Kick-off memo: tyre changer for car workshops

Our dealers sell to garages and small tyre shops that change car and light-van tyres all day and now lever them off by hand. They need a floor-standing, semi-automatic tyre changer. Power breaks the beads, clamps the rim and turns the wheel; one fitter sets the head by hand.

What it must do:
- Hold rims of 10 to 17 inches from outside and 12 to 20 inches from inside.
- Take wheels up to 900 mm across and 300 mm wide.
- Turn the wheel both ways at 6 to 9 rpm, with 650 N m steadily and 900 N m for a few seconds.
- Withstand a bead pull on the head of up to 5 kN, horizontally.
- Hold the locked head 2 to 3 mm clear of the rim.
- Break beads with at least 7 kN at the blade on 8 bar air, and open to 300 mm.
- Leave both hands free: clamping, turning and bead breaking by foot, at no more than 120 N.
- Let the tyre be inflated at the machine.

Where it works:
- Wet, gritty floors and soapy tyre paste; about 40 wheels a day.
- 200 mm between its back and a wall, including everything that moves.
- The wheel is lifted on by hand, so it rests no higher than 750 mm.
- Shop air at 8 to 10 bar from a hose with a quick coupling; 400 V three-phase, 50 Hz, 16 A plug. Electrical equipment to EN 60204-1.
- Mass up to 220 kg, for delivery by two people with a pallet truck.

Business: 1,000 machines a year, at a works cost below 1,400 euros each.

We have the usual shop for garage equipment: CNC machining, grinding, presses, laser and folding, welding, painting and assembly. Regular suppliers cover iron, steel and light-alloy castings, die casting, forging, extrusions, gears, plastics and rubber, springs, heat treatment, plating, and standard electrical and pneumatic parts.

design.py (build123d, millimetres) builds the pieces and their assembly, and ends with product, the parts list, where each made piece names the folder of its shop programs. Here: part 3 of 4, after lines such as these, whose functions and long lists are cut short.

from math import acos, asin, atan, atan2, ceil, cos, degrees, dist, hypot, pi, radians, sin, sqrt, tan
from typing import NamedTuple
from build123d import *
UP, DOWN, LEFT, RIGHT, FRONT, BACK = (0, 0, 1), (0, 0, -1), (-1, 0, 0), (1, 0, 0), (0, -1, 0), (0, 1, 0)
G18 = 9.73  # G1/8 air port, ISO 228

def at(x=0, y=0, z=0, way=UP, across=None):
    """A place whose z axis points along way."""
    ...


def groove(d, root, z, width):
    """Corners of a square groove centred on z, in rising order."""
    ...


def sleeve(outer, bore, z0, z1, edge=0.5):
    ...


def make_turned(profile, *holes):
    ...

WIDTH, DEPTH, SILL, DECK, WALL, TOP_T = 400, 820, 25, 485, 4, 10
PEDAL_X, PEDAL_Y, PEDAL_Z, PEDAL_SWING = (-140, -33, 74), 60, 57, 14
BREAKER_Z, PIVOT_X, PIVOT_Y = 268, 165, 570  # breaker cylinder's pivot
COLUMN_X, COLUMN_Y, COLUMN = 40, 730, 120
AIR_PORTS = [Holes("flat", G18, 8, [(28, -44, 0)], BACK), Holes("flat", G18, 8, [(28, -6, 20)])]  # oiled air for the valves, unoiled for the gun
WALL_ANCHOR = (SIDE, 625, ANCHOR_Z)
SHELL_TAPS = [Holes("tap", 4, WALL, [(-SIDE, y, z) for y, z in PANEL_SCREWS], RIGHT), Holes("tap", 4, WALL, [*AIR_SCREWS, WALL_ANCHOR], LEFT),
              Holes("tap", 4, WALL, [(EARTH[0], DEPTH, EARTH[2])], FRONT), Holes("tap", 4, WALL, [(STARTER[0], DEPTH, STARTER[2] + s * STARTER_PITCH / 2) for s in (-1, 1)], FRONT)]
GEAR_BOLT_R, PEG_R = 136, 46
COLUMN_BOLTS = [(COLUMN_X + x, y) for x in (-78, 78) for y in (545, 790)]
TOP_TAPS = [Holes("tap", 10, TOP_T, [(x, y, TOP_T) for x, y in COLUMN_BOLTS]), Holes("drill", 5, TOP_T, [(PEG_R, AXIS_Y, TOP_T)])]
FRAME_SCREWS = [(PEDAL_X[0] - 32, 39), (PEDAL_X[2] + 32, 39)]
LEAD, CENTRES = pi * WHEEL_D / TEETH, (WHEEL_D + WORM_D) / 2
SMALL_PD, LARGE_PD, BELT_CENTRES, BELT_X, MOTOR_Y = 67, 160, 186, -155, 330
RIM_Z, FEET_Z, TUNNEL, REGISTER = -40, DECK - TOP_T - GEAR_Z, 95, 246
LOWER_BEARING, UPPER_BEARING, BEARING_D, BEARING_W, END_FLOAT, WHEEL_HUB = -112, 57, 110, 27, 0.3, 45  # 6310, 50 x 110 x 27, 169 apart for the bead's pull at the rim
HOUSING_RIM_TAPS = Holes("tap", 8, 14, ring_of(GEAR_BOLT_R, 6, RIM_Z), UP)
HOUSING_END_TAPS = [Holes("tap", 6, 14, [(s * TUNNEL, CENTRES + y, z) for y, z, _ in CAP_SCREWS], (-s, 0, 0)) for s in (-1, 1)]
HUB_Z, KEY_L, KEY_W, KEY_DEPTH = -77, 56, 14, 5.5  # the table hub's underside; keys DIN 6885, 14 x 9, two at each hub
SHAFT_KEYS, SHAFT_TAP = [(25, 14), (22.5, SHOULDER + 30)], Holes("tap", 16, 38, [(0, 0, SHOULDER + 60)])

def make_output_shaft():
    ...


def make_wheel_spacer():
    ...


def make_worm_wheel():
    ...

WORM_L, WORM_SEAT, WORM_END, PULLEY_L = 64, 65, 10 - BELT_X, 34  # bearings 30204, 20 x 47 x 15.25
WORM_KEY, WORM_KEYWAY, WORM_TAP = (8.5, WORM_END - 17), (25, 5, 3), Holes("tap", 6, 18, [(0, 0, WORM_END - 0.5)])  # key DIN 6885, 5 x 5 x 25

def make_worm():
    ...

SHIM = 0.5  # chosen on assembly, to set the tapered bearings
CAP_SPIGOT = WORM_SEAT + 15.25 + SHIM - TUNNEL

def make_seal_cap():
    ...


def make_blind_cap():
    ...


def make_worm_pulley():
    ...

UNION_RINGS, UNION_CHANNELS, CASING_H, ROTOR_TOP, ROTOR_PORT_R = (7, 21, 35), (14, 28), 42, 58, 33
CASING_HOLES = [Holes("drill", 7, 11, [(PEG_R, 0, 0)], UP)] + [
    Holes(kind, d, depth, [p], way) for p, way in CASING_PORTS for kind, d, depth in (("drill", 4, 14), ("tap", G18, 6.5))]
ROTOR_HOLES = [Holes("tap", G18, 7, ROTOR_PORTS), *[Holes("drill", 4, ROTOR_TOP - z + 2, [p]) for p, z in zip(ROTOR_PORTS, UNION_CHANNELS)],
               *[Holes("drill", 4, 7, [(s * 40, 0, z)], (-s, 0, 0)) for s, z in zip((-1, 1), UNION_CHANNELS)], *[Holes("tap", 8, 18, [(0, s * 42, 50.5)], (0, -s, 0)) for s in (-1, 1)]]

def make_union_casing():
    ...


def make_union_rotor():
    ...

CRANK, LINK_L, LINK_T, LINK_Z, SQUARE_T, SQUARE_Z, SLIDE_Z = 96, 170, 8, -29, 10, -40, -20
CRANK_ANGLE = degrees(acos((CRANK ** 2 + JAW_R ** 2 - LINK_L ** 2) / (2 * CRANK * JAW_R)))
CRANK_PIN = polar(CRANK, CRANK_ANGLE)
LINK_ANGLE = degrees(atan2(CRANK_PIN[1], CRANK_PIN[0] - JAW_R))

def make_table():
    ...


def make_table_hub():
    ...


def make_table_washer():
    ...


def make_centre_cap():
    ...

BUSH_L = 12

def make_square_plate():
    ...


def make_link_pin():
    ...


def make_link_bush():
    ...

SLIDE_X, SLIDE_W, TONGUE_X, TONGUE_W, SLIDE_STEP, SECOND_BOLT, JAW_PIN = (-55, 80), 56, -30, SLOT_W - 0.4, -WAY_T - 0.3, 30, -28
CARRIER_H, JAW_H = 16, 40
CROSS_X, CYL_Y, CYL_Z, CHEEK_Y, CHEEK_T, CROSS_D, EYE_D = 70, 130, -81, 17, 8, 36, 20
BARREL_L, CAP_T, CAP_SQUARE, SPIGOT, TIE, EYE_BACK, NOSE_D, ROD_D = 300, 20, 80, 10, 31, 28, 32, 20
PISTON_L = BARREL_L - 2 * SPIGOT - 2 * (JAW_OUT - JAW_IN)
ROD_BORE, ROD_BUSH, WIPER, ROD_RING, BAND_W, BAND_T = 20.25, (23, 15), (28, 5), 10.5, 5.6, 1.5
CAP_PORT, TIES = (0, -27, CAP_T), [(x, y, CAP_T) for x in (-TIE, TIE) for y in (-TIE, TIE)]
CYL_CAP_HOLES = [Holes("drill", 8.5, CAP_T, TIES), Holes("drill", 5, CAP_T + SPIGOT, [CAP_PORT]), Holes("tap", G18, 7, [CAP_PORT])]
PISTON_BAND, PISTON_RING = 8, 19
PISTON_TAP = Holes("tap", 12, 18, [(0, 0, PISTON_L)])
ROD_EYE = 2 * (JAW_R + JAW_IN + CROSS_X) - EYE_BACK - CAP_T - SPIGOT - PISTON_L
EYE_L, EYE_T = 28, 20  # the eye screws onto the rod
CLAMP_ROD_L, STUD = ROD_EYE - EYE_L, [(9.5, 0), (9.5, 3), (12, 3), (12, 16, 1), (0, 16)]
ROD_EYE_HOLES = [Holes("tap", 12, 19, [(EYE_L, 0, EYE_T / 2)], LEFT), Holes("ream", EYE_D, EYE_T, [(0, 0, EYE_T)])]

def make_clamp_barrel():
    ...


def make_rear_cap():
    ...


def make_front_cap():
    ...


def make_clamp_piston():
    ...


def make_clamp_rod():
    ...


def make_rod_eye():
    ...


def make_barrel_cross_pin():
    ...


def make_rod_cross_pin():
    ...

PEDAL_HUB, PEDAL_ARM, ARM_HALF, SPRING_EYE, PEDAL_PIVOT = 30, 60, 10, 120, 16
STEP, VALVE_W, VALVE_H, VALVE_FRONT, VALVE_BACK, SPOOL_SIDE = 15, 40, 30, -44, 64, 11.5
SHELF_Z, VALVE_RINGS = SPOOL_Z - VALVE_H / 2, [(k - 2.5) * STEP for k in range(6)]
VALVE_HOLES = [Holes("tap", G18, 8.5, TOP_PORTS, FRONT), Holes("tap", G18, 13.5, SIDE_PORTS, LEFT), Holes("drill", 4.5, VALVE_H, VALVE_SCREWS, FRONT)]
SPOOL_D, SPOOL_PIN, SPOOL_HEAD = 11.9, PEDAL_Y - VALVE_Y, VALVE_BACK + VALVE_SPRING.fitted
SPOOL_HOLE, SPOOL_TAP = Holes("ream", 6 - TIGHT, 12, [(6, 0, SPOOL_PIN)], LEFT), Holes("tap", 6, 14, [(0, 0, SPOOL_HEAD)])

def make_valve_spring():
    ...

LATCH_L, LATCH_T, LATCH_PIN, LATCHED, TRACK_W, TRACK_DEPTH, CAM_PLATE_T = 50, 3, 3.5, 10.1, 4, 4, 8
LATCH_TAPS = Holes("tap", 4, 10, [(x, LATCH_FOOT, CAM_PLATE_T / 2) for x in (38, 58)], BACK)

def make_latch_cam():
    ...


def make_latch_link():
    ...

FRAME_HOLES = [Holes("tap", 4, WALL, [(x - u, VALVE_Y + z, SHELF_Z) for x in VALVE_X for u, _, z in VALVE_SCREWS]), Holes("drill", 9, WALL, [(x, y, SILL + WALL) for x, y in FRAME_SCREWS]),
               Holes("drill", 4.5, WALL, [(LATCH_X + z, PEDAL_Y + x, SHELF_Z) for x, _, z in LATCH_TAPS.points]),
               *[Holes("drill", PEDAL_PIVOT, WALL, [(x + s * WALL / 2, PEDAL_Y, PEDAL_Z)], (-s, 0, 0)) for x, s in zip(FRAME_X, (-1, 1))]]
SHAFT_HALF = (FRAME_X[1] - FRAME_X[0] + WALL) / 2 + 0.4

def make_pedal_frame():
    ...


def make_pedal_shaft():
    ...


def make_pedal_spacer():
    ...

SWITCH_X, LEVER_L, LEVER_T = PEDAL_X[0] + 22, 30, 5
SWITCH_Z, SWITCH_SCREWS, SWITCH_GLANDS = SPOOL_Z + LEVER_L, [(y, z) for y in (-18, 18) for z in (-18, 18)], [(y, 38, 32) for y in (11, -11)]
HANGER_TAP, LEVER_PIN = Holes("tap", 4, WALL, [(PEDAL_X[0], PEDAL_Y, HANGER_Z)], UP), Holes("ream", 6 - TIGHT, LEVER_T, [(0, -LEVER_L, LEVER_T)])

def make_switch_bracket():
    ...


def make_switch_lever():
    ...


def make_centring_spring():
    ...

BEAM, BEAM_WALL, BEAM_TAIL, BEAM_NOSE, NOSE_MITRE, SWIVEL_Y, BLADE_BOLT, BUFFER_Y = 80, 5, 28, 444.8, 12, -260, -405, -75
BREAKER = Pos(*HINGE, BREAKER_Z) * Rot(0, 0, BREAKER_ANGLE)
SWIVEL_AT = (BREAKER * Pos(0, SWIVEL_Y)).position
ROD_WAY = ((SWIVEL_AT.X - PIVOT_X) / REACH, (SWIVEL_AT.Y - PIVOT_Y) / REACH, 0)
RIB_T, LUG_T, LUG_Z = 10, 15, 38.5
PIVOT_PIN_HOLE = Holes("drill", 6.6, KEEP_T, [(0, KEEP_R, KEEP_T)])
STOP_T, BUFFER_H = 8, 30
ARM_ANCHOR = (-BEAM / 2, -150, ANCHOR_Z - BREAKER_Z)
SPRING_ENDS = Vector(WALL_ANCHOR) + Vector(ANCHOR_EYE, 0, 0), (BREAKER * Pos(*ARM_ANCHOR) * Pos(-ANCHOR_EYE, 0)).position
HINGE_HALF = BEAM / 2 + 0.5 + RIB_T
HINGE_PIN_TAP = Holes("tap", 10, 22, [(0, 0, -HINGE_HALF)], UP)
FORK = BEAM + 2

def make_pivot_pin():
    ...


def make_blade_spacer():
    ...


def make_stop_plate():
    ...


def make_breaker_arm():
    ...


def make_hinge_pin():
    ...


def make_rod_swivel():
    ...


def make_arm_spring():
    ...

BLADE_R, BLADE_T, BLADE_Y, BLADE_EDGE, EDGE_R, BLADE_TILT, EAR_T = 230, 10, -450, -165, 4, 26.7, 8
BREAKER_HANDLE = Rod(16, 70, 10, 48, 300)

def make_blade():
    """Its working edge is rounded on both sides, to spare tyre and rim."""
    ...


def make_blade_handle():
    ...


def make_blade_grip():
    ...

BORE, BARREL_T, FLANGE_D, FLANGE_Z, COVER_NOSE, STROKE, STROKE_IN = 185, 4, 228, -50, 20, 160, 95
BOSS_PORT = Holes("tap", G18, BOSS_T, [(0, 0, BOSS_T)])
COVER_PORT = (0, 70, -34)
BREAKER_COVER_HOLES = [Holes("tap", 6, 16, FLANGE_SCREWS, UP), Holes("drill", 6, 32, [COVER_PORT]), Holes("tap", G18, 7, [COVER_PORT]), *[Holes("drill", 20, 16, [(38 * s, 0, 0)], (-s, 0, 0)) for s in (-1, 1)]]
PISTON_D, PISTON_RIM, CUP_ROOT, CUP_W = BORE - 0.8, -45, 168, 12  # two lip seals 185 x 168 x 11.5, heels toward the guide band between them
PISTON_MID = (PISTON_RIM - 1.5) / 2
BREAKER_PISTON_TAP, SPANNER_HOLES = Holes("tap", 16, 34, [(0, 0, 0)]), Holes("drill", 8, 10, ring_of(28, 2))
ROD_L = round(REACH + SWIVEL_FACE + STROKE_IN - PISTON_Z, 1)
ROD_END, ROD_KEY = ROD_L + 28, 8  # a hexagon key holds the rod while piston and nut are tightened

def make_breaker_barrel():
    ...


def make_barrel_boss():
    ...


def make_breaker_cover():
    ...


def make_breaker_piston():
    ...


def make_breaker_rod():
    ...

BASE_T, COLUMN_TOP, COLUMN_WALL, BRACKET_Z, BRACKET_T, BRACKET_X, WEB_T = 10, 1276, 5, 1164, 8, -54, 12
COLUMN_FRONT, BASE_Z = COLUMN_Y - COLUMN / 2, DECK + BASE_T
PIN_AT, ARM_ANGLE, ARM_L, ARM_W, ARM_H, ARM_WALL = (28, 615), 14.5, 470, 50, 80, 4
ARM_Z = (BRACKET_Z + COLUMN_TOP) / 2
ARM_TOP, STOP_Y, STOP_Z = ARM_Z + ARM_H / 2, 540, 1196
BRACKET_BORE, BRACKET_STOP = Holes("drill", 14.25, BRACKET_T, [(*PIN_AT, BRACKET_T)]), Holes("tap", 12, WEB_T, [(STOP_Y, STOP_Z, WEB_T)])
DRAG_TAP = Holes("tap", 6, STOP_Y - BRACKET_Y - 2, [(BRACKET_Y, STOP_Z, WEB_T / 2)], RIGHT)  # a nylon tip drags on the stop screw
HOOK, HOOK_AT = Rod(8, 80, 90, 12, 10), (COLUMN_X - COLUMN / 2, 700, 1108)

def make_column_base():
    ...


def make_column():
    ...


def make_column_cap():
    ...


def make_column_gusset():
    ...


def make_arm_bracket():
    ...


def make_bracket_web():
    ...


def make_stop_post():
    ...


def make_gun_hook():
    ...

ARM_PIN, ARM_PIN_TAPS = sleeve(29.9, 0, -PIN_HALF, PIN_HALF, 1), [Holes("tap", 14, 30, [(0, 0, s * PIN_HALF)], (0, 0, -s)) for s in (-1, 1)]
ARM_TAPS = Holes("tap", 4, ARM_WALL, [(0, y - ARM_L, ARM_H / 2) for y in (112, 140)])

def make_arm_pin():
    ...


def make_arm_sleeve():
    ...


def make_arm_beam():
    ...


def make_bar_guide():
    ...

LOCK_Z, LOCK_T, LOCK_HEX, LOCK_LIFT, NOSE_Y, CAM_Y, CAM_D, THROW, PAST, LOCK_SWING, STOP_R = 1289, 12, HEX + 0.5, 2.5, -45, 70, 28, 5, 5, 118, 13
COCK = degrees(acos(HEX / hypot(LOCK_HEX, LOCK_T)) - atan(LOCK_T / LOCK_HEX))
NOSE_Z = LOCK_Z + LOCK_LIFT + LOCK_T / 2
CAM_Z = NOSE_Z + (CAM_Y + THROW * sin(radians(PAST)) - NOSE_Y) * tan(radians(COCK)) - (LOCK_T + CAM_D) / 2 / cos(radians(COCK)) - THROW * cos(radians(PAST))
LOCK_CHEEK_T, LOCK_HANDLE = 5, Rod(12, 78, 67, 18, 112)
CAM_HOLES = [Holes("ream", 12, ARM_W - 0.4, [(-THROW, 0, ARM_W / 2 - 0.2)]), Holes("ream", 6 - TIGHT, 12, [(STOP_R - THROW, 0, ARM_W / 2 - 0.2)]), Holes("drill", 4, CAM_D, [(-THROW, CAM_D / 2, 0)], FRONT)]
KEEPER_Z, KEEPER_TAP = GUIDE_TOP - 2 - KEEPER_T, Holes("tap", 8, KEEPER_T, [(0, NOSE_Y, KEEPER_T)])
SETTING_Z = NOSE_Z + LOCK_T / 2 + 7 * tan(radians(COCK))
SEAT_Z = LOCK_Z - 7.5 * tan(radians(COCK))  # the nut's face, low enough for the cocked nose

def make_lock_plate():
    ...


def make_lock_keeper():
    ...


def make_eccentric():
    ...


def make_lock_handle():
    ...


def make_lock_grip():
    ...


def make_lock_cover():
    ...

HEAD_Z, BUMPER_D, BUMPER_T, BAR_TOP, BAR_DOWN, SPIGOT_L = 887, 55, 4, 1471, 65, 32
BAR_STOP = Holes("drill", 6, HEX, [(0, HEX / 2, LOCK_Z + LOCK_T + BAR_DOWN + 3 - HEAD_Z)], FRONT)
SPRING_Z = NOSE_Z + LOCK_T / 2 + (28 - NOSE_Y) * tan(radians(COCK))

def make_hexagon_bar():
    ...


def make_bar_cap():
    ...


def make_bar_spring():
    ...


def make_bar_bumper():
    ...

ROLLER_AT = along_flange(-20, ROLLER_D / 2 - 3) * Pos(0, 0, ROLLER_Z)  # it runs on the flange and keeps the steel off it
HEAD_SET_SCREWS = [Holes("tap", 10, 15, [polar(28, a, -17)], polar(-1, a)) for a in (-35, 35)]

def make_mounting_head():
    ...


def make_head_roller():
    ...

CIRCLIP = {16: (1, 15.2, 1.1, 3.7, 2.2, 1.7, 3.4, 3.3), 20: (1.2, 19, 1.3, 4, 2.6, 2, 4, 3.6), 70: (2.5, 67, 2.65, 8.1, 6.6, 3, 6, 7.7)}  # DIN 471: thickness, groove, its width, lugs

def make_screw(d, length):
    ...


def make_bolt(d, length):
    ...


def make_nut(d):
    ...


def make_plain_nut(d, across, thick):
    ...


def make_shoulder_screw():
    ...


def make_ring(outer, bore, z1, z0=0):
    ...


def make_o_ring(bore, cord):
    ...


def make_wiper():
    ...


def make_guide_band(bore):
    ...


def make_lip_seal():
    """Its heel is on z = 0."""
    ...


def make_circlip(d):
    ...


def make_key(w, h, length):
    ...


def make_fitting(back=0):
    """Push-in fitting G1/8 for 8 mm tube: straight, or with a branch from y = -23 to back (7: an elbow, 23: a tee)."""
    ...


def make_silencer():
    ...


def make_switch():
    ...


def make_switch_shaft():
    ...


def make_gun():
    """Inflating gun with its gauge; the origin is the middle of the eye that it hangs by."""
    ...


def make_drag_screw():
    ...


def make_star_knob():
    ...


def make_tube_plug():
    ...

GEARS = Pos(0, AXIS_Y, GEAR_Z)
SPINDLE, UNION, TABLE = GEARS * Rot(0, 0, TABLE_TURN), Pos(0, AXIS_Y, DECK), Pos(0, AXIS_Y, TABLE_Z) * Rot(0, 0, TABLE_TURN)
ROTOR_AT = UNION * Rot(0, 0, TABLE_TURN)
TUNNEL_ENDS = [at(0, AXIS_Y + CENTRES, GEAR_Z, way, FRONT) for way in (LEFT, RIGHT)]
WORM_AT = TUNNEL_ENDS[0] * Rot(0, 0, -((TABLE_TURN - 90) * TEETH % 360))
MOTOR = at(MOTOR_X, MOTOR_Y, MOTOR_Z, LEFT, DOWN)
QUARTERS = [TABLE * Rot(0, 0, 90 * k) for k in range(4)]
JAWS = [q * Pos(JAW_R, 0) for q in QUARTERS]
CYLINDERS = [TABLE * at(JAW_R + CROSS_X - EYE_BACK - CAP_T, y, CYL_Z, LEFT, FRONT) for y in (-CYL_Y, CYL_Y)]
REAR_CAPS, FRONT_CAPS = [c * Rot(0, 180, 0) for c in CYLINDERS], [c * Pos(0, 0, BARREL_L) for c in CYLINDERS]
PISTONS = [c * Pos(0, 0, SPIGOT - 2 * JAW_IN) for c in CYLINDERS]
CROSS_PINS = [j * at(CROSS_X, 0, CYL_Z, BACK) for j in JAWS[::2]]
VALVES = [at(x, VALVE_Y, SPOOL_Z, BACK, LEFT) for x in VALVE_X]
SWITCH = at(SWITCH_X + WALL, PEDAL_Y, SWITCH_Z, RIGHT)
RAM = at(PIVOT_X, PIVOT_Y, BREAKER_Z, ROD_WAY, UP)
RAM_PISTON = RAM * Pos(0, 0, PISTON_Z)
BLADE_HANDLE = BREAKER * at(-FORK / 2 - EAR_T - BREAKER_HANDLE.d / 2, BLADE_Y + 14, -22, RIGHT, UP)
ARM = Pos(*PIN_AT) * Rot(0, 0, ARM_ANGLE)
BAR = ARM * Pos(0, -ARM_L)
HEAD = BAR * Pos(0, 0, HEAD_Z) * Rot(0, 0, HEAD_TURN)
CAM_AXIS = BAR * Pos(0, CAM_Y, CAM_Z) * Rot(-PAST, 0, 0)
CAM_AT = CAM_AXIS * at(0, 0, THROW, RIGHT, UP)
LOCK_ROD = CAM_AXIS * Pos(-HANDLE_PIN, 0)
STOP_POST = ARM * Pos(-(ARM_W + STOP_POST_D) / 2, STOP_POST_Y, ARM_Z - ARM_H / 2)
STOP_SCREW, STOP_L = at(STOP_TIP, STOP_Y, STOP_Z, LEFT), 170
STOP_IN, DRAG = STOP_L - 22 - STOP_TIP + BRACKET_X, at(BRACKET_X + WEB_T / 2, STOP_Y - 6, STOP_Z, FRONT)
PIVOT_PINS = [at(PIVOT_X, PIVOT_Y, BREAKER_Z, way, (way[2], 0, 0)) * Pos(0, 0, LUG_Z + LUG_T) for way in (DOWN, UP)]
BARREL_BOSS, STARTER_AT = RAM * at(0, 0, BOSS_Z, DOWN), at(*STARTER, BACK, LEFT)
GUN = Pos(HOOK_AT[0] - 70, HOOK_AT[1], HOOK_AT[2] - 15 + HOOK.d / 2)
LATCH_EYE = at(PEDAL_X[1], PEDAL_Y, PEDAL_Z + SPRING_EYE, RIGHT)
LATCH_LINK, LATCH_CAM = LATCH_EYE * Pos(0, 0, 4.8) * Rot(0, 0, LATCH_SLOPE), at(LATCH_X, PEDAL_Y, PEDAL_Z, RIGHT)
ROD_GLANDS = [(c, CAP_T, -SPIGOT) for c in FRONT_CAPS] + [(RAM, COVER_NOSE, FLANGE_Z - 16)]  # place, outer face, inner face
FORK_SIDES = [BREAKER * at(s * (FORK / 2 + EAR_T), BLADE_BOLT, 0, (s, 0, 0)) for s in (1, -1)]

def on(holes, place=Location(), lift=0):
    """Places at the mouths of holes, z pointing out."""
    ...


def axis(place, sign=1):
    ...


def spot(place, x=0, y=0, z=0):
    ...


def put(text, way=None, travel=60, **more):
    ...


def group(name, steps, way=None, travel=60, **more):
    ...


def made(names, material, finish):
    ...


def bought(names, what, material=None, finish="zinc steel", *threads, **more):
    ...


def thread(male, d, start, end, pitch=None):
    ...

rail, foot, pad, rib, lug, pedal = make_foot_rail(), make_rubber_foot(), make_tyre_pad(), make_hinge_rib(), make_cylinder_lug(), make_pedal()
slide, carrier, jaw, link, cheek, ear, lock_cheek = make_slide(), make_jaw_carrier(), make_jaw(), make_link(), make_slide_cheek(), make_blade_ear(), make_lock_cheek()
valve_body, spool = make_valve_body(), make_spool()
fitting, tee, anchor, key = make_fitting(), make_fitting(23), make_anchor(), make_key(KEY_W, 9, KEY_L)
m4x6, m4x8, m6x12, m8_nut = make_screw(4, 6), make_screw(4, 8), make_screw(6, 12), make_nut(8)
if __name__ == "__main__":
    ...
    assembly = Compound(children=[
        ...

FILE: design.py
        *[p * make_screw(8, 20) for p in on(HOUSING_RIM_TAPS, GEARS, 8)],  # Gear cover screw
        *[GEARS * Pos(0, 0, z) * make_turned([(95, 0), (BEARING_D, 0, 2), (BEARING_D, BEARING_W, 2), (95, BEARING_W), *groove(95, 100, BEARING_W / 2, 10)[::-1]]) for z in (LOWER_BEARING, UPPER_BEARING)],  # Shaft bearing outer
        *[GEARS * Pos(0, 0, z) * make_turned([(50, 0, 2), (69, 0), (69, 1), (94.6, 1), *groove(94.6, 99.9, BEARING_W / 2, 9.9), (94.6, BEARING_W - 1), (69, BEARING_W - 1), (69, BEARING_W), (50, BEARING_W, 2)]) for z in (LOWER_BEARING, UPPER_BEARING)],  # Shaft bearing inner
        SPINDLE * make_output_shaft(),  # Output shaft-1
        *[SPINDLE * at(s * (r - KEY_DEPTH), 0, z, (s, 0, 0), UP) * key for r, z in SHAFT_KEYS for s in (1, -1)],  # Shaft key
        SPINDLE * make_worm_wheel(),  # Worm wheel-1
        SPINDLE * make_wheel_spacer(),  # Wheel spacer-1
        WORM_AT * make_worm(),  # Worm-1
        *[e * Pos(0, 0, WORM_SEAT) * make_turned([(42, 3.25), (47, 3.25), (47, 15.25, 1), (36.4, 15.25)]) for e in TUNNEL_ENDS],  # Worm bearing cup
        *[e * Pos(0, 0, WORM_SEAT) * make_turned([(20, 0, 1), (33, 0), (41.7, 3.7), (36.9, 14), (20, 14)]) for e in TUNNEL_ENDS],  # Worm bearing cone
        *[e * Pos(0, 0, TUNNEL + CAP_SPIGOT) * make_ring(47, 37, 0, -SHIM) for e in TUNNEL_ENDS],  # Bearing shim
        TUNNEL_ENDS[0] * Pos(0, 0, TUNNEL) * make_seal_cap(),  # Seal cap-1
        TUNNEL_ENDS[1] * Pos(0, 0, TUNNEL) * make_blind_cap(),  # Blind cap-1
        TUNNEL_ENDS[0] * Pos(0, 0, TUNNEL - 3) * make_turned([(35, 0), (35, 7), (23, 7), (20, 2), (23, 0)]),  # Shaft seal-1
        *[p * make_screw(6, 20) for taps in HOUSING_END_TAPS for p in on(taps, GEARS, 8)],  # Cap screw
        WORM_AT * at(WORM_KEY[0] - 3, 0, WORM_KEY[1], RIGHT, UP) * make_key(5, 5, 25),  # Pulley key-1
        WORM_AT * Pos(0, 0, -BELT_X) * make_worm_pulley(),  # Worm pulley-1
        WORM_AT * Pos(0, 0, WORM_END) * make_ring(25, 6.4, 1.5),  # Pulley washer-1
        WORM_AT * Pos(0, 0, WORM_END + 1.5) * make_bolt(6, 16),  # Pulley bolt-1
        UNION * make_union_casing(),  # Union casing-1
        UNION * Pos(PEG_R, 0) * make_ring(5, 3, 9, -9),  # Casing peg-1
        *[on(holes, UNION)[0] * fitting for holes in CASING_HOLES[2::2]],  # Casing fitting
        ROTOR_AT * make_union_rotor(),  # Union rotor-1
        *[ROTOR_AT * Pos(0, 0, z) * make_o_ring(75, 3) for z in UNION_RINGS],  # Union O-ring
        *[on(holes, ROTOR_AT, -1.025)[0] * make_ring(8, 0, 0, -16) for holes in ROTOR_HOLES[-2:]],  # Rotor set screw
        *[p * tee for p in on(ROTOR_HOLES[0], ROTOR_AT)],  # Rotor tee
        TABLE * make_table(),  # Table-1
        TABLE * make_table_hub(),  # Table hub-1
        TABLE * Pos(0, 0, -16) * make_table_washer(),  # Table washer-1
        TABLE * Pos(0, 0, -10) * make_bolt(16, 35),  # Table bolt-1
        TABLE * make_centre_cap(),  # Centre cap-1

        TABLE * Pos(0, 0, SQUARE_Z) * Rot(0, 0, CRANK_ANGLE) * make_square_plate(),  # Square plate-1
        TABLE * Pos(0, 0, SQUARE_Z - 2.6) * make_circlip(70),  # Hub circlip-1
        *[q * Pos(CRANK_PIN) * Pos(0, 0, SQUARE_Z) * make_link_pin() for q in QUARTERS],  # Link pin
        *[j * Pos(0, 0, LINK_Z) * Rot(0, 0, LINK_ANGLE) * link for j in JAWS],  # Link
        *[j * Pos(0, 0, SLIDE_Z) * make_link_bush() for j in JAWS],  # Link bush
        *[j * slide for j in JAWS],  # Slide
        *[j * carrier for j in JAWS],  # Jaw carrier
        *[j * Pos(0, 0, CARRIER_H) * jaw for j in JAWS],  # Jaw
        *[j * Pos(JAW_PIN, 0, 2) * make_ring(8, 0, 20) for j in JAWS],  # Jaw pin
        *[j * at(0, 0, SLIDE_Z - BUSH_L, DOWN) * make_bolt(12, 60) for j in JAWS],  # Jaw bolt
        *[j * at(SECOND_BOLT, 0, SLIDE_Z, DOWN) * make_screw(10, 35) for j in JAWS],  # Carrier screw
        *[j * at(0, y, 0, FRONT) * cheek for j in JAWS[::2] for y in (-CHEEK_Y, CHEEK_Y + CHEEK_T)],  # Slide cheek
        CROSS_PINS[0] * make_barrel_cross_pin(),  # Barrel cross pin-1
        CROSS_PINS[1] * make_rod_cross_pin(),  # Rod cross pin-1

        *[p * Rot(a, 0, 0) * Pos(0, 0, CYL_Y + eye / 2 + 0.15) * make_circlip(EYE_D) for p, eye in zip(CROSS_PINS, (NOSE_D, EYE_T)) for a in (0, 180)],  # Cross pin circlip
        *[c * make_clamp_barrel() for c in CYLINDERS],  # Clamp barrel
        *[c * make_rear_cap() for c in REAR_CAPS],  # Rear cap
        *[c * make_front_cap() for c in FRONT_CAPS],  # Front cap
        *[c * Pos(0, 0, -SPIGOT / 2) * make_o_ring(65, 3) for c in REAR_CAPS + FRONT_CAPS],  # Cap O-ring
        *[c * Pos(0, 0, outer - WIPER[1]) * make_wiper() for c, outer, _ in ROD_GLANDS],  # Rod wiper
        *[c * Pos(0, 0, outer - ROD_RING) * make_o_ring(19.5, 2.5) for c, outer, _ in ROD_GLANDS],  # Rod O-ring
        *[c * Pos(0, 0, inner) * make_turned(sleeve(ROD_BUSH[0], ROD_D, 0, ROD_BUSH[1], 0.3)) for c, _, inner in ROD_GLANDS],  # Rod bush
        *[c * Pos(CAP_PORT) * fitting for c in REAR_CAPS + FRONT_CAPS],  # Cap fitting
        *[c * Pos(p) * Pos(0, 0, 12) * make_ring(8, 0, 0, -BARREL_L - 2 * CAP_T - 24) for c in FRONT_CAPS for p in TIES],  # Tie rod
        *[c * Pos(p) * m8_nut for c in REAR_CAPS + FRONT_CAPS for p in TIES],  # Tie nut
        *[p * make_clamp_piston() for p in PISTONS],  # Clamp piston
        *[p * Pos(0, 0, PISTON_RING) * make_o_ring(65, 3) for p in PISTONS],  # Piston O-ring
        *[p * Pos(0, 0, PISTON_BAND) * make_guide_band(70) for p in PISTONS],  # Clamp guide band
        *[p * Pos(0, 0, PISTON_L) * make_clamp_rod() for p in PISTONS],  # Clamp rod
        *[p * at(-EYE_T / 2, 0, PISTON_L + ROD_EYE, RIGHT, DOWN) * make_rod_eye() for p in PISTONS],  # Rod eye
        Location() * make_pedal_frame(),  # Pedal frame-1
        *[p * make_screw(8, 20) for p in on(FRAME_HOLES[1])],  # Frame screw
        *[at(x, y, SILL - WALL, DOWN) * make_plain_nut(8, 14, 6.5) for x, y in FRAME_SCREWS],  # Frame nut
        at(PEDAL_X[1], PEDAL_Y, PEDAL_Z, RIGHT) * make_pedal_shaft(),  # Pedal shaft-1
        *[at(PEDAL_X[1], PEDAL_Y, PEDAL_Z, way) * Pos(0, 0, SHAFT_HALF + 0.05) * make_circlip(PEDAL_PIVOT) for way in (LEFT, RIGHT)],  # Pedal circlip
        *[at(x + PEDAL_HUB / 2 + 0.2, PEDAL_Y, PEDAL_Z, RIGHT) * make_pedal_spacer() for x in PEDAL_X[:2]],  # Pedal spacer
        *[at(x, PEDAL_Y, PEDAL_Z, RIGHT) * pedal for x in PEDAL_X],  # Pedal
        *[v * valve_body for v in VALVES],  # Valve body
        *[v * spool for v in VALVES],  # Spool
        *[v * at(6, 0, SPOOL_PIN, LEFT) * make_ring(6, 0, 24) for v in VALVES],  # Spool pin
        *[v * Pos(0, 0, z) * make_o_ring(11.5, 2) for v in VALVES for z in VALVE_RINGS],  # Valve O-ring
        *[p * make_screw(4, 35) for v in VALVES for p in on(VALVE_HOLES[2], v)],  # Valve screw
        *[p * make_silencer() for v in VALVES for p in on(VALVE_HOLES[0], v)[::2]],  # Silencer
        *[p * fitting for v in VALVES for p in on(VALVE_HOLES[1], v)],  # Valve fitting
        on(VALVE_HOLES[0], VALVES[0])[1] * fitting,  # Valve fitting-5
        on(VALVE_HOLES[0], VALVES[1])[1] * Rot(0, 0, 90) * tee,  # Valve tee-1
        *[v * Pos(0, 0, VALVE_BACK) * make_valve_spring() for v in VALVES],  # Valve spring
        *[on(SPOOL_TAP, v)[0] * make_ring(18, 6.4, 1.6) for v in VALVES],  # Spool washer
        *[on(SPOOL_TAP, v, 1.6)[0] * m6x12 for v in VALVES],  # Spool screw
        LATCH_CAM * make_latch_cam(),  # Latch cam-1
        *[p * make_screw(4, 12) for p in on(LATCH_TAPS, LATCH_CAM, WALL)],  # Cam screw
        LATCH_LINK * make_latch_link(),  # Latch link-1
        LATCH_LINK * Pos(LATCH_L, 0, 7.4) * make_ring(LATCH_PIN, 0, 0, -11.8),  # Latch pin-1
        LATCH_EYE * Pos(0, 0, 4) * make_ring(9, 4.3, 0.8),  # Latch washer-1
        LATCH_LINK * Pos(0, 0, LATCH_T) * make_ring(9, 4.3, 0.5),  # Latch wave washer-1
        LATCH_LINK * Pos(0, 0, LATCH_T + 0.6) * make_screw(4, 20),  # Latch screw-1
        LATCH_EYE * at(0, 0, -4, DOWN) * make_nut(4),  # Latch nut-1
        Location() * make_switch_bracket(),  # Switch bracket-1
        SWITCH * make_switch(),  # Reversing switch-1
        SWITCH * make_switch_shaft(),  # Switch shaft-1
        *[SWITCH * at(x, y, -WALL, DOWN) * make_ring(4, 0, 0, -12).fuse(make_turned(sleeve(8, 0, 0, 2.2))) for x, y in SWITCH_SCREWS[::3]],  # Switch screw
        SWITCH * Pos(0, 0, -7 - LEVER_T) * make_switch_lever(),  # Switch lever-1
        SWITCH * at(0, 0, -7 - LEVER_T, DOWN) * make_turned([(0, -8), (4, -8), (4, 0), (12, 0), (12, 1), (7.6, 1), (5, 2.4), (0, 2.4)]),  # Lever screw-1
        SWITCH * at(0, -LEVER_L, -7, DOWN) * make_ring(6, 0, 24),  # Lever pin-1
        at(*HANGER_TAP.points[0], DOWN, BACK) * anchor,  # Spring anchor-3
        Pos(PEDAL_X[0], PEDAL_Y, PEDAL_Z + SPRING_EYE) * make_centring_spring(),  # Centring spring-1
        *[Pos(0, 0, BREAKER_Z + z) * rib for z in (-HINGE_HALF, HINGE_HALF - RIB_T)],  # Hinge rib
        *[Pos(0, 0, BREAKER_Z + z) * lug for z in (-LUG_Z - LUG_T, LUG_Z)],  # Cylinder lug
        *[p * make_pivot_pin() for p in PIVOT_PINS],  # Pivot pin
        *[on(PIVOT_PIN_HOLE, p)[0] * m6x12 for p in PIVOT_PINS],  # Pivot screw
        BREAKER * at(-BEAM / 2 - BUFFER_H - STOP_T, BUFFER_Y, 0, RIGHT) * make_stop_plate(),  # Stop plate-1
        BREAKER * at(-BEAM / 2 - BUFFER_H, BUFFER_Y, 0, RIGHT) * make_turned([(0, -10), (8, -10), (8, 0), (40, 0), (40, BUFFER_H, 2), (0, BUFFER_H)]),  # Arm buffer-1
        BREAKER * make_breaker_arm(),  # Breaker arm-1
        BREAKER * at(0, BEAM_TAIL, 0, BACK) * make_tube_plug(),  # Arm plug-1
        BREAKER * make_hinge_pin(),  # Hinge pin-1
        on(HINGE_PIN_TAP, BREAKER)[0] * make_ring(30, 10.5, 2.5),  # Hinge washer-1
        on(HINGE_PIN_TAP, BREAKER, 2.5)[0] * make_bolt(10, 20),  # Hinge bolt-1
        at(*WALL_ANCHOR, RIGHT) * anchor,  # Spring anchor-1
        BREAKER * at(*ARM_ANCHOR, LEFT) * anchor,  # Spring anchor-2
        at(*SPRING_ENDS[0], tuple(SPRING_ENDS[1] - SPRING_ENDS[0]), UP) * make_arm_spring(),  # Arm spring-1
        BREAKER * make_blade(),  # Blade-1
        *[BREAKER * at(x, way=RIGHT) * ear for x in (-FORK / 2 - EAR_T, FORK / 2)],  # Blade ear
        BREAKER * at(0, BLADE_BOLT, 0, RIGHT) * make_blade_spacer(),  # Blade spacer-1
        *[side * make_ring(24, 13, 2.5) for side in FORK_SIDES],  # Blade washer
        FORK_SIDES[0] * Pos(0, 0, 2.5) * make_screw(12, 130),  # Blade screw-1
        FORK_SIDES[1] * Pos(0, 0, 2.5) * make_nut(12),  # Blade nut-1
        BLADE_HANDLE * make_blade_handle(),  # Blade handle-1
        BLADE_HANDLE * BREAKER_HANDLE.tip() * Pos(0, 0, -76) * make_blade_grip(),  # Blade grip-1
        at(*SWIVEL_AT, UP, ROD_WAY) * make_rod_swivel(),  # Rod swivel-1
        RAM * make_breaker_barrel(),  # Breaker barrel-1
        BARREL_BOSS * make_barrel_boss(),  # Barrel boss-1
        RAM * make_breaker_cover(),  # Breaker cover-1
        *[p * make_screw(6, 16) for p in on(BREAKER_COVER_HOLES[0], RAM, BARREL_T)],  # Flange screw
        RAM * Pos(0, 0, FLANGE_Z - 9) * make_o_ring(178, 4),  # Breaker O-ring-1
        *[RAM_PISTON * at(0, 0, PISTON_MID, way) * Pos(0, 0, CUP_W / 2) * make_lip_seal() for way in (UP, DOWN)],  # Piston lip seal
        RAM_PISTON * Pos(0, 0, PISTON_MID) * make_guide_band(BORE),  # Breaker guide band-1
        RAM * Pos(COVER_PORT) * fitting,  # Breaker fitting-1
        on(BOSS_PORT, BARREL_BOSS)[0] * make_fitting(7),  # Breaker elbow-1
        RAM_PISTON * make_breaker_piston(),  # Breaker piston-1
        RAM_PISTON * make_breaker_rod(),  # Breaker rod-1
        RAM_PISTON * Pos(0, 0, ROD_L) * make_ring(30, 17, 3),  # Rod washer-1
        RAM_PISTON * Pos(0, 0, ROD_L + 3) * make_nut(16),  # Rod nut-1
        Pos(0, 0, DECK) * make_column_base(),  # Column base-1
        *[Pos(x, y, BASE_Z) * make_ring(20, 10.5, 2) for x, y in COLUMN_BOLTS],  # Column washer
        *[Pos(x, y, BASE_Z + 2) * make_bolt(10, 25) for x, y in COLUMN_BOLTS],  # Column bolt
        Pos(COLUMN_X, COLUMN_Y, BASE_Z) * make_column(),  # Column-1
        Pos(COLUMN_X, COLUMN_Y, COLUMN_TOP) * make_column_cap(),  # Column cap-1
        Location() * make_column_gusset(),  # Column gusset-1
        *[Pos(0, 0, z) * make_arm_bracket() for z in (BRACKET_Z, COLUMN_TOP - BRACKET_T)],  # Arm bracket
        at(BRACKET_X, way=RIGHT) * make_bracket_web(),  # Bracket web-1
        at(*HOOK_AT, UP, LEFT) * Pos(-COLUMN_WALL, 0) * make_gun_hook(),  # Gun hook-1
        GUN * make_gun(),  # Inflating gun-1
        STOP_SCREW * make_turned(sleeve(12, 0, 0, STOP_L, 1.5)),  # Stop screw-1
        STOP_SCREW * Pos(0, 0, STOP_L - 22) * make_star_knob(),  # Stop knob-1
        DRAG * make_drag_screw(),  # Drag screw-1
        DRAG * make_turned([(0, 0), (3, 0, 0.24), (3, 3), (0, 3)]),  # Drag tip-1
        Pos(*PIN_AT, ARM_Z) * make_arm_pin(),  # Arm pin-1
        *[on(taps, Pos(*PIN_AT, ARM_Z), BRACKET_T)[0] * make_ring(44, 15, 3) for taps in ARM_PIN_TAPS],  # Arm pin washer
        *[on(taps, Pos(*PIN_AT, ARM_Z), BRACKET_T + 3)[0] * make_bolt(14, 35) for taps in ARM_PIN_TAPS],  # Arm pin bolt
        ARM * Pos(0, 0, ARM_Z) * make_arm_sleeve(),  # Arm sleeve-1
        ARM * Pos(0, 0, ARM_Z) * make_arm_beam(),  # Arm beam-1
        BAR * make_bar_guide(),  # Bar guide-1
        STOP_POST * make_stop_post(),  # Stop post-1
        BAR * Pos(0, 0, KEEPER_Z) * make_lock_keeper(),  # Lock keeper-1

        BAR * Pos(0, NOSE_Y, SETTING_Z) * make_bolt(8, 40),  # Setting screw-1
        *[BAR * at(0, NOSE_Y, z, DOWN) * make_plain_nut(8, 13, 4) for z in (KEEPER_Z, SEAT_Z)],  # Setting nut
        *[BAR * at(x, CAM_Y, CAM_Z, RIGHT) * lock_cheek for x in (-ARM_W / 2 - LOCK_CHEEK_T, ARM_W / 2)],  # Lock cheek
        BAR * Pos(0, NOSE_Y, NOSE_Z) * Rot(COCK, 0, 0) * Pos(0, -NOSE_Y) * make_lock_plate(),  # Lock plate-1
        CAM_AT * make_eccentric(),  # Eccentric-1
        on(CAM_HOLES[1], CAM_AT, -10)[0] * make_ring(6, 0, 16),  # Eccentric stop pin-1
        CAM_AXIS * at(0, -12, 0, BACK) * make_ring(4, 2.4, 24),  # Eccentric pin-1
        LOCK_ROD * make_lock_handle(),  # Lock handle-1
        LOCK_ROD * LOCK_HANDLE.tip() * Pos(0, 0, -76) * make_lock_grip(),  # Lock grip-1
        BAR * Pos(0, 0, ARM_TOP) * make_lock_cover(),  # Lock cover-1

        *[p * m4x8 for p in on(ARM_TAPS, ARM * Pos(0, 0, ARM_Z), 3)],  # Lock cover screw
        BAR * Pos(0, 0, HEAD_Z) * make_hexagon_bar(),  # Hexagon bar-1
        on(BAR_STOP, BAR * Pos(0, 0, HEAD_Z), 2)[0] * make_ring(6, 3.6, 0, -45),  # Bar stop pin-1
        BAR * Pos(0, 0, SPRING_Z) * make_bar_spring(),  # Bar spring-1
        BAR * Pos(0, 0, BAR_TOP) * make_bar_cap(),  # Bar cap-1
        BAR * Pos(0, 0, BAR_TOP + 3) * make_screw(10, 20),  # Bar cap screw-1
        BAR * Pos(0, 0, HEAD_Z) * make_bar_bumper(),  # Bar bumper-1
        HEAD * make_mounting_head(),  # Mounting head-1
        HEAD * at(0, 0, -SPIGOT_L - 9, DOWN) * make_screw(10, 25),  # Head screw-1
        *[on(holes, HEAD, -2.025)[0] * make_ring(10, 0, 0, -12) for holes in HEAD_SET_SCREWS],  # Head set screw
        HEAD * ROLLER_AT * make_head_roller(),  # Head roller-1
        HEAD * ROLLER_AT * at(way=DOWN) * make_shoulder_screw(),  # Roller screw-1
    ])

    S235, S355, BLUE, BLACK, ZINC, ALU = "mild steel S235", "structural steel S355", "#0f52a5 paint", "#1c2328 paint", "zinc steel", "aluminium"
    PORT_THREAD, MOTOR_NAME = thread(True, G18, 0, -6), "three-phase motor on feet, frame 80, 400 V, 1100 W, 1400 rpm"
    CAM_SWITCH = "reversing cam switch 16 A 400 V, 3-pole, 1-0-2, spring return, with IP65 terminal shroud and two cable glands"
    pieces = {
        **made("Cabinet shell, Cabinet top, Foot rail, Side panel, Box holder, Motor plate, Stop plate, Column cap, Column gusset, Arm bracket", S235, BLUE),
        **made("Pad post, Hinge rib, Cylinder lug, Column base, Column, Bracket web, Gun hook", S355, BLUE),
        **made("Arm sleeve, Bar guide, Lock keeper, Lock cheek", S235, BLACK), **made("Arm beam, Stop post", S355, BLACK),
        **made("Pedal frame, Switch bracket, Switch lever, Latch link, Pedal spacer, Blade spacer, Barrel boss", S235, ZINC), **made("Wheel spacer", S355, "steel"),
        **made("Table, Table hub, Square plate, Link, Link pin, Slide, Slide cheek, Barrel cross pin, Rod cross pin, Rod eye, Breaker arm, Breaker barrel, Blade, Blade ear, Blade handle, Lock handle", S355, ZINC),
        **made("Union rotor, Table washer, Link bush, Pedal shaft, Hinge pin, Pivot pin, Rod swivel, Arm pin, Eccentric", "steel C45", ZINC), **made("Lock plate, Jaw carrier", "alloy steel 42CrMo4", ZINC),
        **made("Output shaft, Worm", "alloy steel 42CrMo4", "steel"), **made("Clamp rod, Breaker rod", "steel C45", "chrome"),
        **made("Jaw, Latch cam", "steel C45", "blackened steel"), **made("Hexagon bar", "alloy steel 42CrMo4", "blackened steel"), **made("Mounting head", "alloy steel 42CrMo4", "chrome"),
        **made("Spool", "stainless steel 303", "stainless steel"), **made("Worm wheel", "phosphor bronze", "bronze"), **made("Head roller", "acetal (POM)", "white plastic"),
        **made("Gear housing, Gear cover, Worm pulley, Pedal, Rear cap, Front cap, Breaker cover, Breaker piston", "aluminium A356", ALU),
        **made("Seal cap, Blind cap, Motor pulley, Clamp barrel, Clamp piston, Valve body", "aluminium 6061-T6", ALU), **made("Union casing", "aluminium 6061-T6", "#15171a anodised"),
        **made("Pedal cover, Lock cover", "ABS", "black plastic"), **made("Lubricant box", "PP", "black plastic"), **made("Bar cap", "PA6-GF30", "black plastic"), **made("Centre cap", "TPE", "light grey plastic"),
        **made("Rubber foot, Tyre pad, Bar bumper, Blade grip, Lock grip", "rubber NBR", "black rubber"),
        **made("Valve spring, Centring spring, Arm spring, Bar spring", "spring steel", "blackened steel"),
        **bought("Panel screw, Earth screw", "ISO4762 M4x6"), **bought("Air unit screw, Box screw, Lock cover screw", "ISO4762 M4x8"), **bought("Cam screw", "ISO4762 M4x12"), **bought("Foot screw", "ISO4762 M4x16"), **bought("Pad screw", "ISO4762 M5x16"),
        **bought("Pivot screw, Spool screw", "ISO4762 M6x12"), **bought("Flange screw", "ISO4762 M6x16"), **bought("Cap screw", "ISO4762 M6x20"),
        **bought("Gearbox screw", "ISO4762 M10x30"), **bought("Gear cover screw, Frame screw", "ISO4762 M8x20"), **bought("Carrier screw", "ISO4762 M10x35"),
        **bought("Valve screw", "ISO4762 M4x35"), **bought("Blade screw", "ISO4762 M12x130"), **bought("Blade washer", "ISO7089 M12"), **bought("Setting screw", "ISO4017 M8x40"), **bought("Setting nut", "ISO4035 M8"),
        **bought("Bar cap screw", "ISO4762 M10x20"), **bought("Head screw", "ISO4762 M10x25"), **bought("Cover screw", "TAPPING 4.8x19"), **bought("Switch screw", "ISO7380 M4x12"),
        **bought("Motor bolt", "ISO4017 M8x25"), **bought("Pulley bolt", "ISO4017 M6x16"), **bought("Table bolt", "ISO4017 M16x35"), **bought("Jaw bolt", "ISO4017 M12x60"),
        **bought("Arm pin bolt", "ISO4017 M14x35"), **bought("Hinge bolt", "ISO4017 M10x20"), **bought("Column bolt", "ISO4017 M10x25"), **bought("Column washer", "ISO7089 M10"),
        **bought("Latch screw", "ISO4762 M4x20"), **bought("Latch washer", "ISO7089 M4"), **bought("Latch wave washer", "DIN137 M4"), **bought("Latch nut", "ISO10511 M4"),
        **bought("Latch pin", "needle roller DIN 5402, 3.5 x 11.8", "bearing steel 100Cr6", "steel"), **bought("Frame nut", "hexagon weld nut DIN 929 M8", "steel", BLUE, thread(False, 8, 0, 6.5)),
        **bought("Roller screw", "shoulder screw 6 x 12, M5, ISO 7379, 12.9", "alloy steel 12.9", "blackened steel", thread(True, 5, -2.4, -9.5)),
        **bought("Motor nut, Tie nut", "ISO7040 M8"), **bought("Blade nut", "ISO7040 M12"), **bought("Rod nut", "ISO7040 M16"), **bought("Rod washer", "ISO7089 M16"),
        **bought("Pulley set screw", "ISO4026 M8x12"), **bought("Rotor set screw", "ISO4026 M8x16"), **bought("Head set screw", "ISO4026 M10x12"),
        **bought("Jaw pin", "ISO2338 8x20"), **bought("Spool pin, Lever pin", "ISO2338 6x24"), **bought("Eccentric stop pin", "ISO2338 6x16"),
        **bought("Tie rod", f"ROD M8x{BARREL_L + 2 * CAP_T + 24}"), **bought("Stop screw", f"threaded stud M12 x {STOP_L}, class 10.9", "steel", ZINC, thread(True, 12, 0, STOP_L)),
        **bought("Drag screw", "set screw with nylon tip M6 x 16, socket 3", "steel, 45H", "blackened steel", thread(True, 6, 1.6, 16)), **bought("Drag tip", "set screw with nylon tip M6 x 16, socket 3", "pa66", "white nylon"),
        **bought("Union O-ring", "ORING 75x3"), **bought("Cap O-ring, Piston O-ring", "ORING 65x3"), **bought("Rod O-ring", "ORING 19.5x2.5"), **bought("Valve O-ring", "ORING 11.5x2"), **bought("Breaker O-ring", "ORING 178x4"),
        **bought("Rod bush", "wrapped composite bush 20 x 23 x 15", "mild steel strip with sintered bronze and PTFE lining", "tin-plated steel"),
        **bought("Rod wiper", "press-in rod wiper 20 x 28 x 4 / 5, NBR", "rubber NBR", "black rubber"), **bought("Piston lip seal", "pneumatic piston U-cup 185 x 168 x 11.5, NBR", "rubber NBR", "black rubber"),
        **bought("Clamp guide band, Breaker guide band", "piston guide tape 5.6 x 1.5, cut from the roll", "PTFE", "brown plastic", flexible=True),
        **bought("Eccentric pin", "spring pin ISO 8752, 4 x 24", "spring steel"), **bought("Casing peg", "spring pin ISO 8752, 5 x 18", "spring steel"), **bought("Bar stop pin", "spring pin ISO 8752, 6 x 45", "spring steel"),
        **bought("Pulley washer", "large or penny washer M6, 25 x 1.5, zinc steel", "steel"), **bought("Pad washer", "large or penny washer ISO7093 M5, 15 x 1, zinc steel", "steel"),
        **bought("Earth washer", "spring lock washer M4, DIN 127 B, 4.1 x 7.6 x 0.9", "spring steel"), **bought("Bearing shim", f"shim ring 37 x 47 x {SHIM}, steel, DIN 988", "steel", "steel"),
        **bought("Spool washer", "large or penny washer ISO7093 M6, 18 x 1.6, zinc steel", "steel"), **bought("Hinge washer", "large or penny washer ISO7093 M10, 30 x 2.5, zinc steel", "steel"),
        **bought("Arm pin washer", "large or penny washer ISO7093 M14, 44 x 3, zinc steel", "steel"), **bought("Lever screw", "flanged button screw M4 x 8", "steel", ZINC, thread(True, 4, 0, -8)),
        **{f"{name} circlip": {"bought": "shaft circlip DIN 471 {} x {}, groove {} x {}".format(d, *CIRCLIP[d]), "material": "spring steel", "finish": "blackened spring steel", "flexible": True}
           for name, d in (("Hub", 70), ("Cross pin", EYE_D), ("Pedal", PEDAL_PIVOT))},
        **bought("Shaft key", "parallel key DIN6885 A 14 x 9 x 56, steel C45", "steel C45", "steel"), **bought("Pulley key", "parallel key DIN6885 A 5 x 5 x 25, steel C45", "steel C45", "steel"),
        **bought("Shaft bearing outer, Shaft bearing inner", "ball bearing 6310-2RS, 50 x 110 x 27", "bearing steel 100Cr6", "steel"),
        **bought("Worm bearing cup, Worm bearing cone", "tapered bearing 30204, cup and cone, 20 x 47 x 15.25", "bearing steel 100Cr6", "steel"),
        **bought("Shaft seal", "lip seal 20 x 35 x 7, NBR", "rubber", "black rubber"), **bought("V-belt", "V-belt AX (cogged), 13 x 8, inside length 710", "rubber", "black rubber"),
        **bought("Motor", MOTOR_NAME, ALU, "grey paint", grams=10000), **bought("Motor shaft", MOTOR_NAME, "steel C45", "steel"),
        **bought("Reversing switch", CAM_SWITCH, "PA6", "black plastic", *[thread(False, 4, (x, y, 0), (x, y, 12)) for x, y in SWITCH_SCREWS]),
        **bought("Switch shaft", CAM_SWITCH, "steel", ZINC, thread(False, 4, -12, -2)),
        **bought("Motor protection switch", "motor protection switch 400 V, 3-pole, overload 2.5 to 4 A and short-circuit trip in place of fuses, in an IP55 box with glands", "PC V0", "light grey plastic", grams=550),
        **bought("Casing fitting", "push-in pneumatic fitting R1/8, taper thread with sealant, 8 mm tube, straight, 10 bar", "brass", "nickel", PORT_THREAD),
        **bought("Supply fitting, Cap fitting, Valve fitting, Breaker fitting", "push-in pneumatic fitting G1/8, 8 mm tube, straight, 10 bar", "brass", "nickel", PORT_THREAD),
        **bought("Breaker elbow", "push-in pneumatic fitting G1/8, 8 mm tube, swivelling elbow, 10 bar", "brass", "nickel", PORT_THREAD),
        **bought("Rotor tee, Valve tee", "push-in branch tee G1/8, 8 mm tube, swivelling, 10 bar", "brass", "nickel", PORT_THREAD), **bought("Silencer", "sintered exhaust silencer G1/8", "brass", "brass", PORT_THREAD),
        **bought("Air service unit", "filter-regulator-lubricator with gauge, take-off port and wall plate, 10 bar", ALU, "#202428 paint", grams=600),
        **bought("Inflating gun", "tyre inflating gun with gauge, 3.5 bar limiter", ALU, ALU, grams=450),
        **bought("Stop knob", "seven-lobed hand knob 63 with M12 bush", "PA6-GF30", "black plastic", thread(False, 12, 0, 22)),
        **bought("Spring anchor", "spring anchor M4 x 14", "steel", ZINC, thread(True, 4, 0, -6)),
        **bought("Arm buffer", "rubber buffer 40 x 30, stud M8 x 10", "rubber", "black rubber", thread(True, 8, 0, -10)), **bought("Grommet", "rubber grommet for a 20 mm hole, 4 mm panel", "rubber", "black rubber"),
        **bought("Cable gland", "cable gland M16 x 1.5, long thread", "PA6", "black plastic", thread(True, 16, 0, -10, 1.5)), **bought("Gland nut", "gland lock nut M16 x 1.5", "PA6", "black plastic", thread(False, 16, 0, 5, 1.5)),
        **bought("Top grommet", "rubber grommet for a 36 mm hole, 10 mm panel", "rubber", "black rubber"), **bought("Arm plug", "ribbed end plug for square tube 80 x 80 x 5", "LDPE", "black plastic"),
        **bought("Mains plug", "mains plug IEC 60309, 400 V 16 A, three phases and earth", "PA6", "red plastic"), **bought("Earth terminal", "ring terminal M4, 1.5 mm2", "copper", "tin"),
    }
    for name, sets in {"Cabinet shell": SHELL_TAPS, "Cabinet top": TOP_TAPS, "Union casing": CASING_HOLES, "Union rotor": ROTOR_HOLES, "Valve body": VALVE_HOLES, "Clamp piston": [PISTON_TAP], "Breaker piston": [BREAKER_PISTON_TAP],
                       "Rod eye": ROD_EYE_HOLES, "Rear cap": CYL_CAP_HOLES, "Front cap": CYL_CAP_HOLES, "Breaker cover": BREAKER_COVER_HOLES, "Barrel boss": [BOSS_PORT], "Bracket web": [BRACKET_STOP, DRAG_TAP],
                       "Air service unit": [holes._replace(kind="tap") for holes in AIR_PORTS]}.items():
        pieces[name]["threads"] = [thread(False, h.d, p, tuple(Vector(p) + Vector(h.way) * h.depth)) for h in sets if h.kind == "tap" for p in h.points]
    pieces["Clamp rod"]["threads"] = [thread(True, 12, -16, -3), thread(True, 12, CLAMP_ROD_L + 3, CLAMP_ROD_L + 16)]
    pieces["Breaker rod"]["threads"] = [thread(True, 16, -30, -4), thread(True, 16, ROD_L + 3, ROD_END)]

    ACROSS, ARM_ACROSS, ARM_BACK = axis(BREAKER * at(way=RIGHT)), axis(ARM * at(way=RIGHT)), axis(ARM * at(way=BACK))
    OUTWARD = [axis(q * at(way=RIGHT)) for q in QUARTERS]
    back = lambda way: tuple(-Vector(way))
    jaw_set = lambda k: f"Slide {k}, Jaw carrier {k}, Jaw {k}, Jaw pin {k}, Jaw bolt {k}, Carrier screw {k}, Link bush {k}"
    gland_steps = lambda k, out: [put(f"Rod bush {k}", back(out)), put(f"Rod O-ring {k}", out), put(f"Rod wiper {k}", out)]

    def cylinder_steps(k):
        left, right = OUTWARD[2], OUTWARD[0]
        return [put(f"Clamp barrel {k}"), *group(f"piston {k}", [put(f"Clamp piston {k}"), put(f"Piston O-ring {k}", left), put(f"Clamp guide band {k}", in_place="wound"), put(f"Clamp rod {k}", left)], left, 300),
                *group(f"rear cap {k}", [put(f"Rear cap {k}"), put(f"Cap O-ring {k}", left), put(f"Cap fitting {k}", right)], right),
                *group(f"front cap {k}", [put(f"Front cap {k}"), put(f"Cap O-ring {k + 2}", right), *gland_steps(k, left), put(f"Cap fitting {k + 2}", left)], left, 120), put(f"Rod eye {k}", left),
                put(f"Tie rod {4 * k - 3}-{4 * k}", left, 380), put(f"Tie nut {4 * k - 3}-{4 * k}", right), put(f"Tie nut {4 * k + 5}-{4 * k + 8}", left)]

    def valve_steps(k, inlet):
        return [put(f"Valve body {k}"), put(f"Valve O-ring {6 * k - 5}-{6 * k}", FRONT, 110), put(f"Silencer {2 * k - 1}-{2 * k}", UP), put(f"Valve fitting {2 * k - 1}-{2 * k}", LEFT), put(inlet, UP),
                put(f"Spool {k}", BACK, 180), put(f"Valve spring {k}", BACK), put(f"Spool washer {k}", BACK), put(f"Spool screw {k}", BACK)]

    order = [  # the belt is slipped on before the motor is drawn tight, and the pulling springs are stretched and hooked in
        put("Cabinet shell"), put("Cylinder lug 1-2", LEFT), put("Motor plate", LEFT, 420), put("Pad post", RIGHT), put("Hinge rib 1-2", RIGHT), put("Stop plate", ACROSS, 150), put("Box holder", RIGHT),
        put("Foot rail 1-2", DOWN), put("Frame nut 1-2", DOWN), put("Cabinet top", UP), put("Casing peg", UP), put("Rubber foot 1-4", DOWN), put("Foot screw 1-4", DOWN),
        *group("gearbox", [
            put("Gear housing"), put("Shaft bearing outer 2, Shaft bearing inner 2", DOWN, 120),
            *group("spindle", [put("Output shaft"), put("Shaft key 1", OUTWARD[0]), put("Shaft key 2", OUTWARD[2]), put("Worm wheel", UP, 280), put("Wheel spacer", UP, 220), put("Shaft bearing outer 1, Shaft bearing inner 1", DOWN)], DOWN, 300),
            put("Gear cover", DOWN, 100), put("Gear cover screw 1-6", DOWN), put("Worm", path=[(-8 * LEAD, 0, 0), (-120, 0, 0)], lead=LEAD, at=spot(WORM_AT)),
            put("Worm bearing cup 1, Worm bearing cone 1", LEFT, 110), put("Worm bearing cup 2, Worm bearing cone 2", RIGHT), put("Bearing shim 1", LEFT, 100), put("Bearing shim 2", RIGHT), put("Blind cap", RIGHT),
            *group("seal cap", [put("Seal cap"), put("Shaft seal", RIGHT)], LEFT, 100), put("Cap screw 1-4", LEFT), put("Cap screw 5-8", RIGHT),
            put("Pulley key", axis(WORM_AT * at(way=RIGHT))), put("Worm pulley", LEFT), put("Pulley washer", LEFT), put("Pulley bolt", LEFT)], path=[(0, 0, -160), (0, 32, 0), (0, 0, -5), (-420, 0, 0)]),
        put("Gearbox screw 1-6", UP),
        *group("pedal unit", [
            put("Pedal frame"), put("Switch bracket", UP), put("Reversing switch, Switch shaft", RIGHT), put("Switch screw 1-2", LEFT), put("Switch lever", LEFT), put("Lever screw", LEFT), put("Spring anchor 3", DOWN, 12),
            put("Pedal 1-3", FRONT, 120), put("Pedal spacer 1-2", FRONT), put("Pedal shaft", RIGHT, 280), put("Pedal circlip 1", LEFT), put("Pedal circlip 2", RIGHT), put("Lever pin", LEFT), put("Centring spring", FRONT),
            *group("clamp valve", valve_steps(1, "Valve fitting 5"), UP, 120), *group("breaker valve", valve_steps(2, "Valve tee"), UP, 120), put("Valve screw 1-4", UP), put("Spool pin 1-2", RIGHT, 30),
            put("Latch washer", RIGHT), *group("latch link", [put("Latch link"), put("Latch pin", RIGHT)], RIGHT, 30), put("Latch wave washer", RIGHT), put("Latch screw", RIGHT), put("Latch nut", LEFT, 12),
            put("Latch cam", RIGHT, 20), put("Cam screw 1-2", DOWN, 20)], path=[(0, 175, 0), (-420, 0, 0)]),
        put("Frame screw 1-2", path=[(0, 0, 24), (0, 170, 0), (0, 0, -90)]), put("Pedal cover", FRONT), put("Cover screw 1-2", path=[(0, 25, 0), (0, 0, 40), (0, 40, 0), (-400, 0, 0)]),
        *group("motor", [put("Motor, Motor shaft"), put("Motor pulley", LEFT), put("Pulley set screw", axis(MOTOR * at(way=BACK)))], LEFT, 400),
        put("Motor bolt 1-4", BACK, 40), *[put(f"Motor nut {k}, Motor nut {k + 2}", path=[(0, -10.2, 0), (0, 0, z), (-400, 0, 0)]) for k, z in ((1, -25), (2, 25))], put("V-belt", in_place="wound"),
        put("Earth terminal", FRONT), put("Earth washer", FRONT), put("Earth screw", FRONT), put("Motor protection switch", BACK), put("Box screw 1-2", BACK, 90), put("Top grommet", UP), put("Cable gland", BACK), put("Gland nut", FRONT), put("Grommet", RIGHT), put("Spring anchor 1", RIGHT), put("Arm buffer", ACROSS),
        put("Tyre pad 1-2", RIGHT), put("Pad washer 1-4", RIGHT), put("Pad screw 1-4", RIGHT),
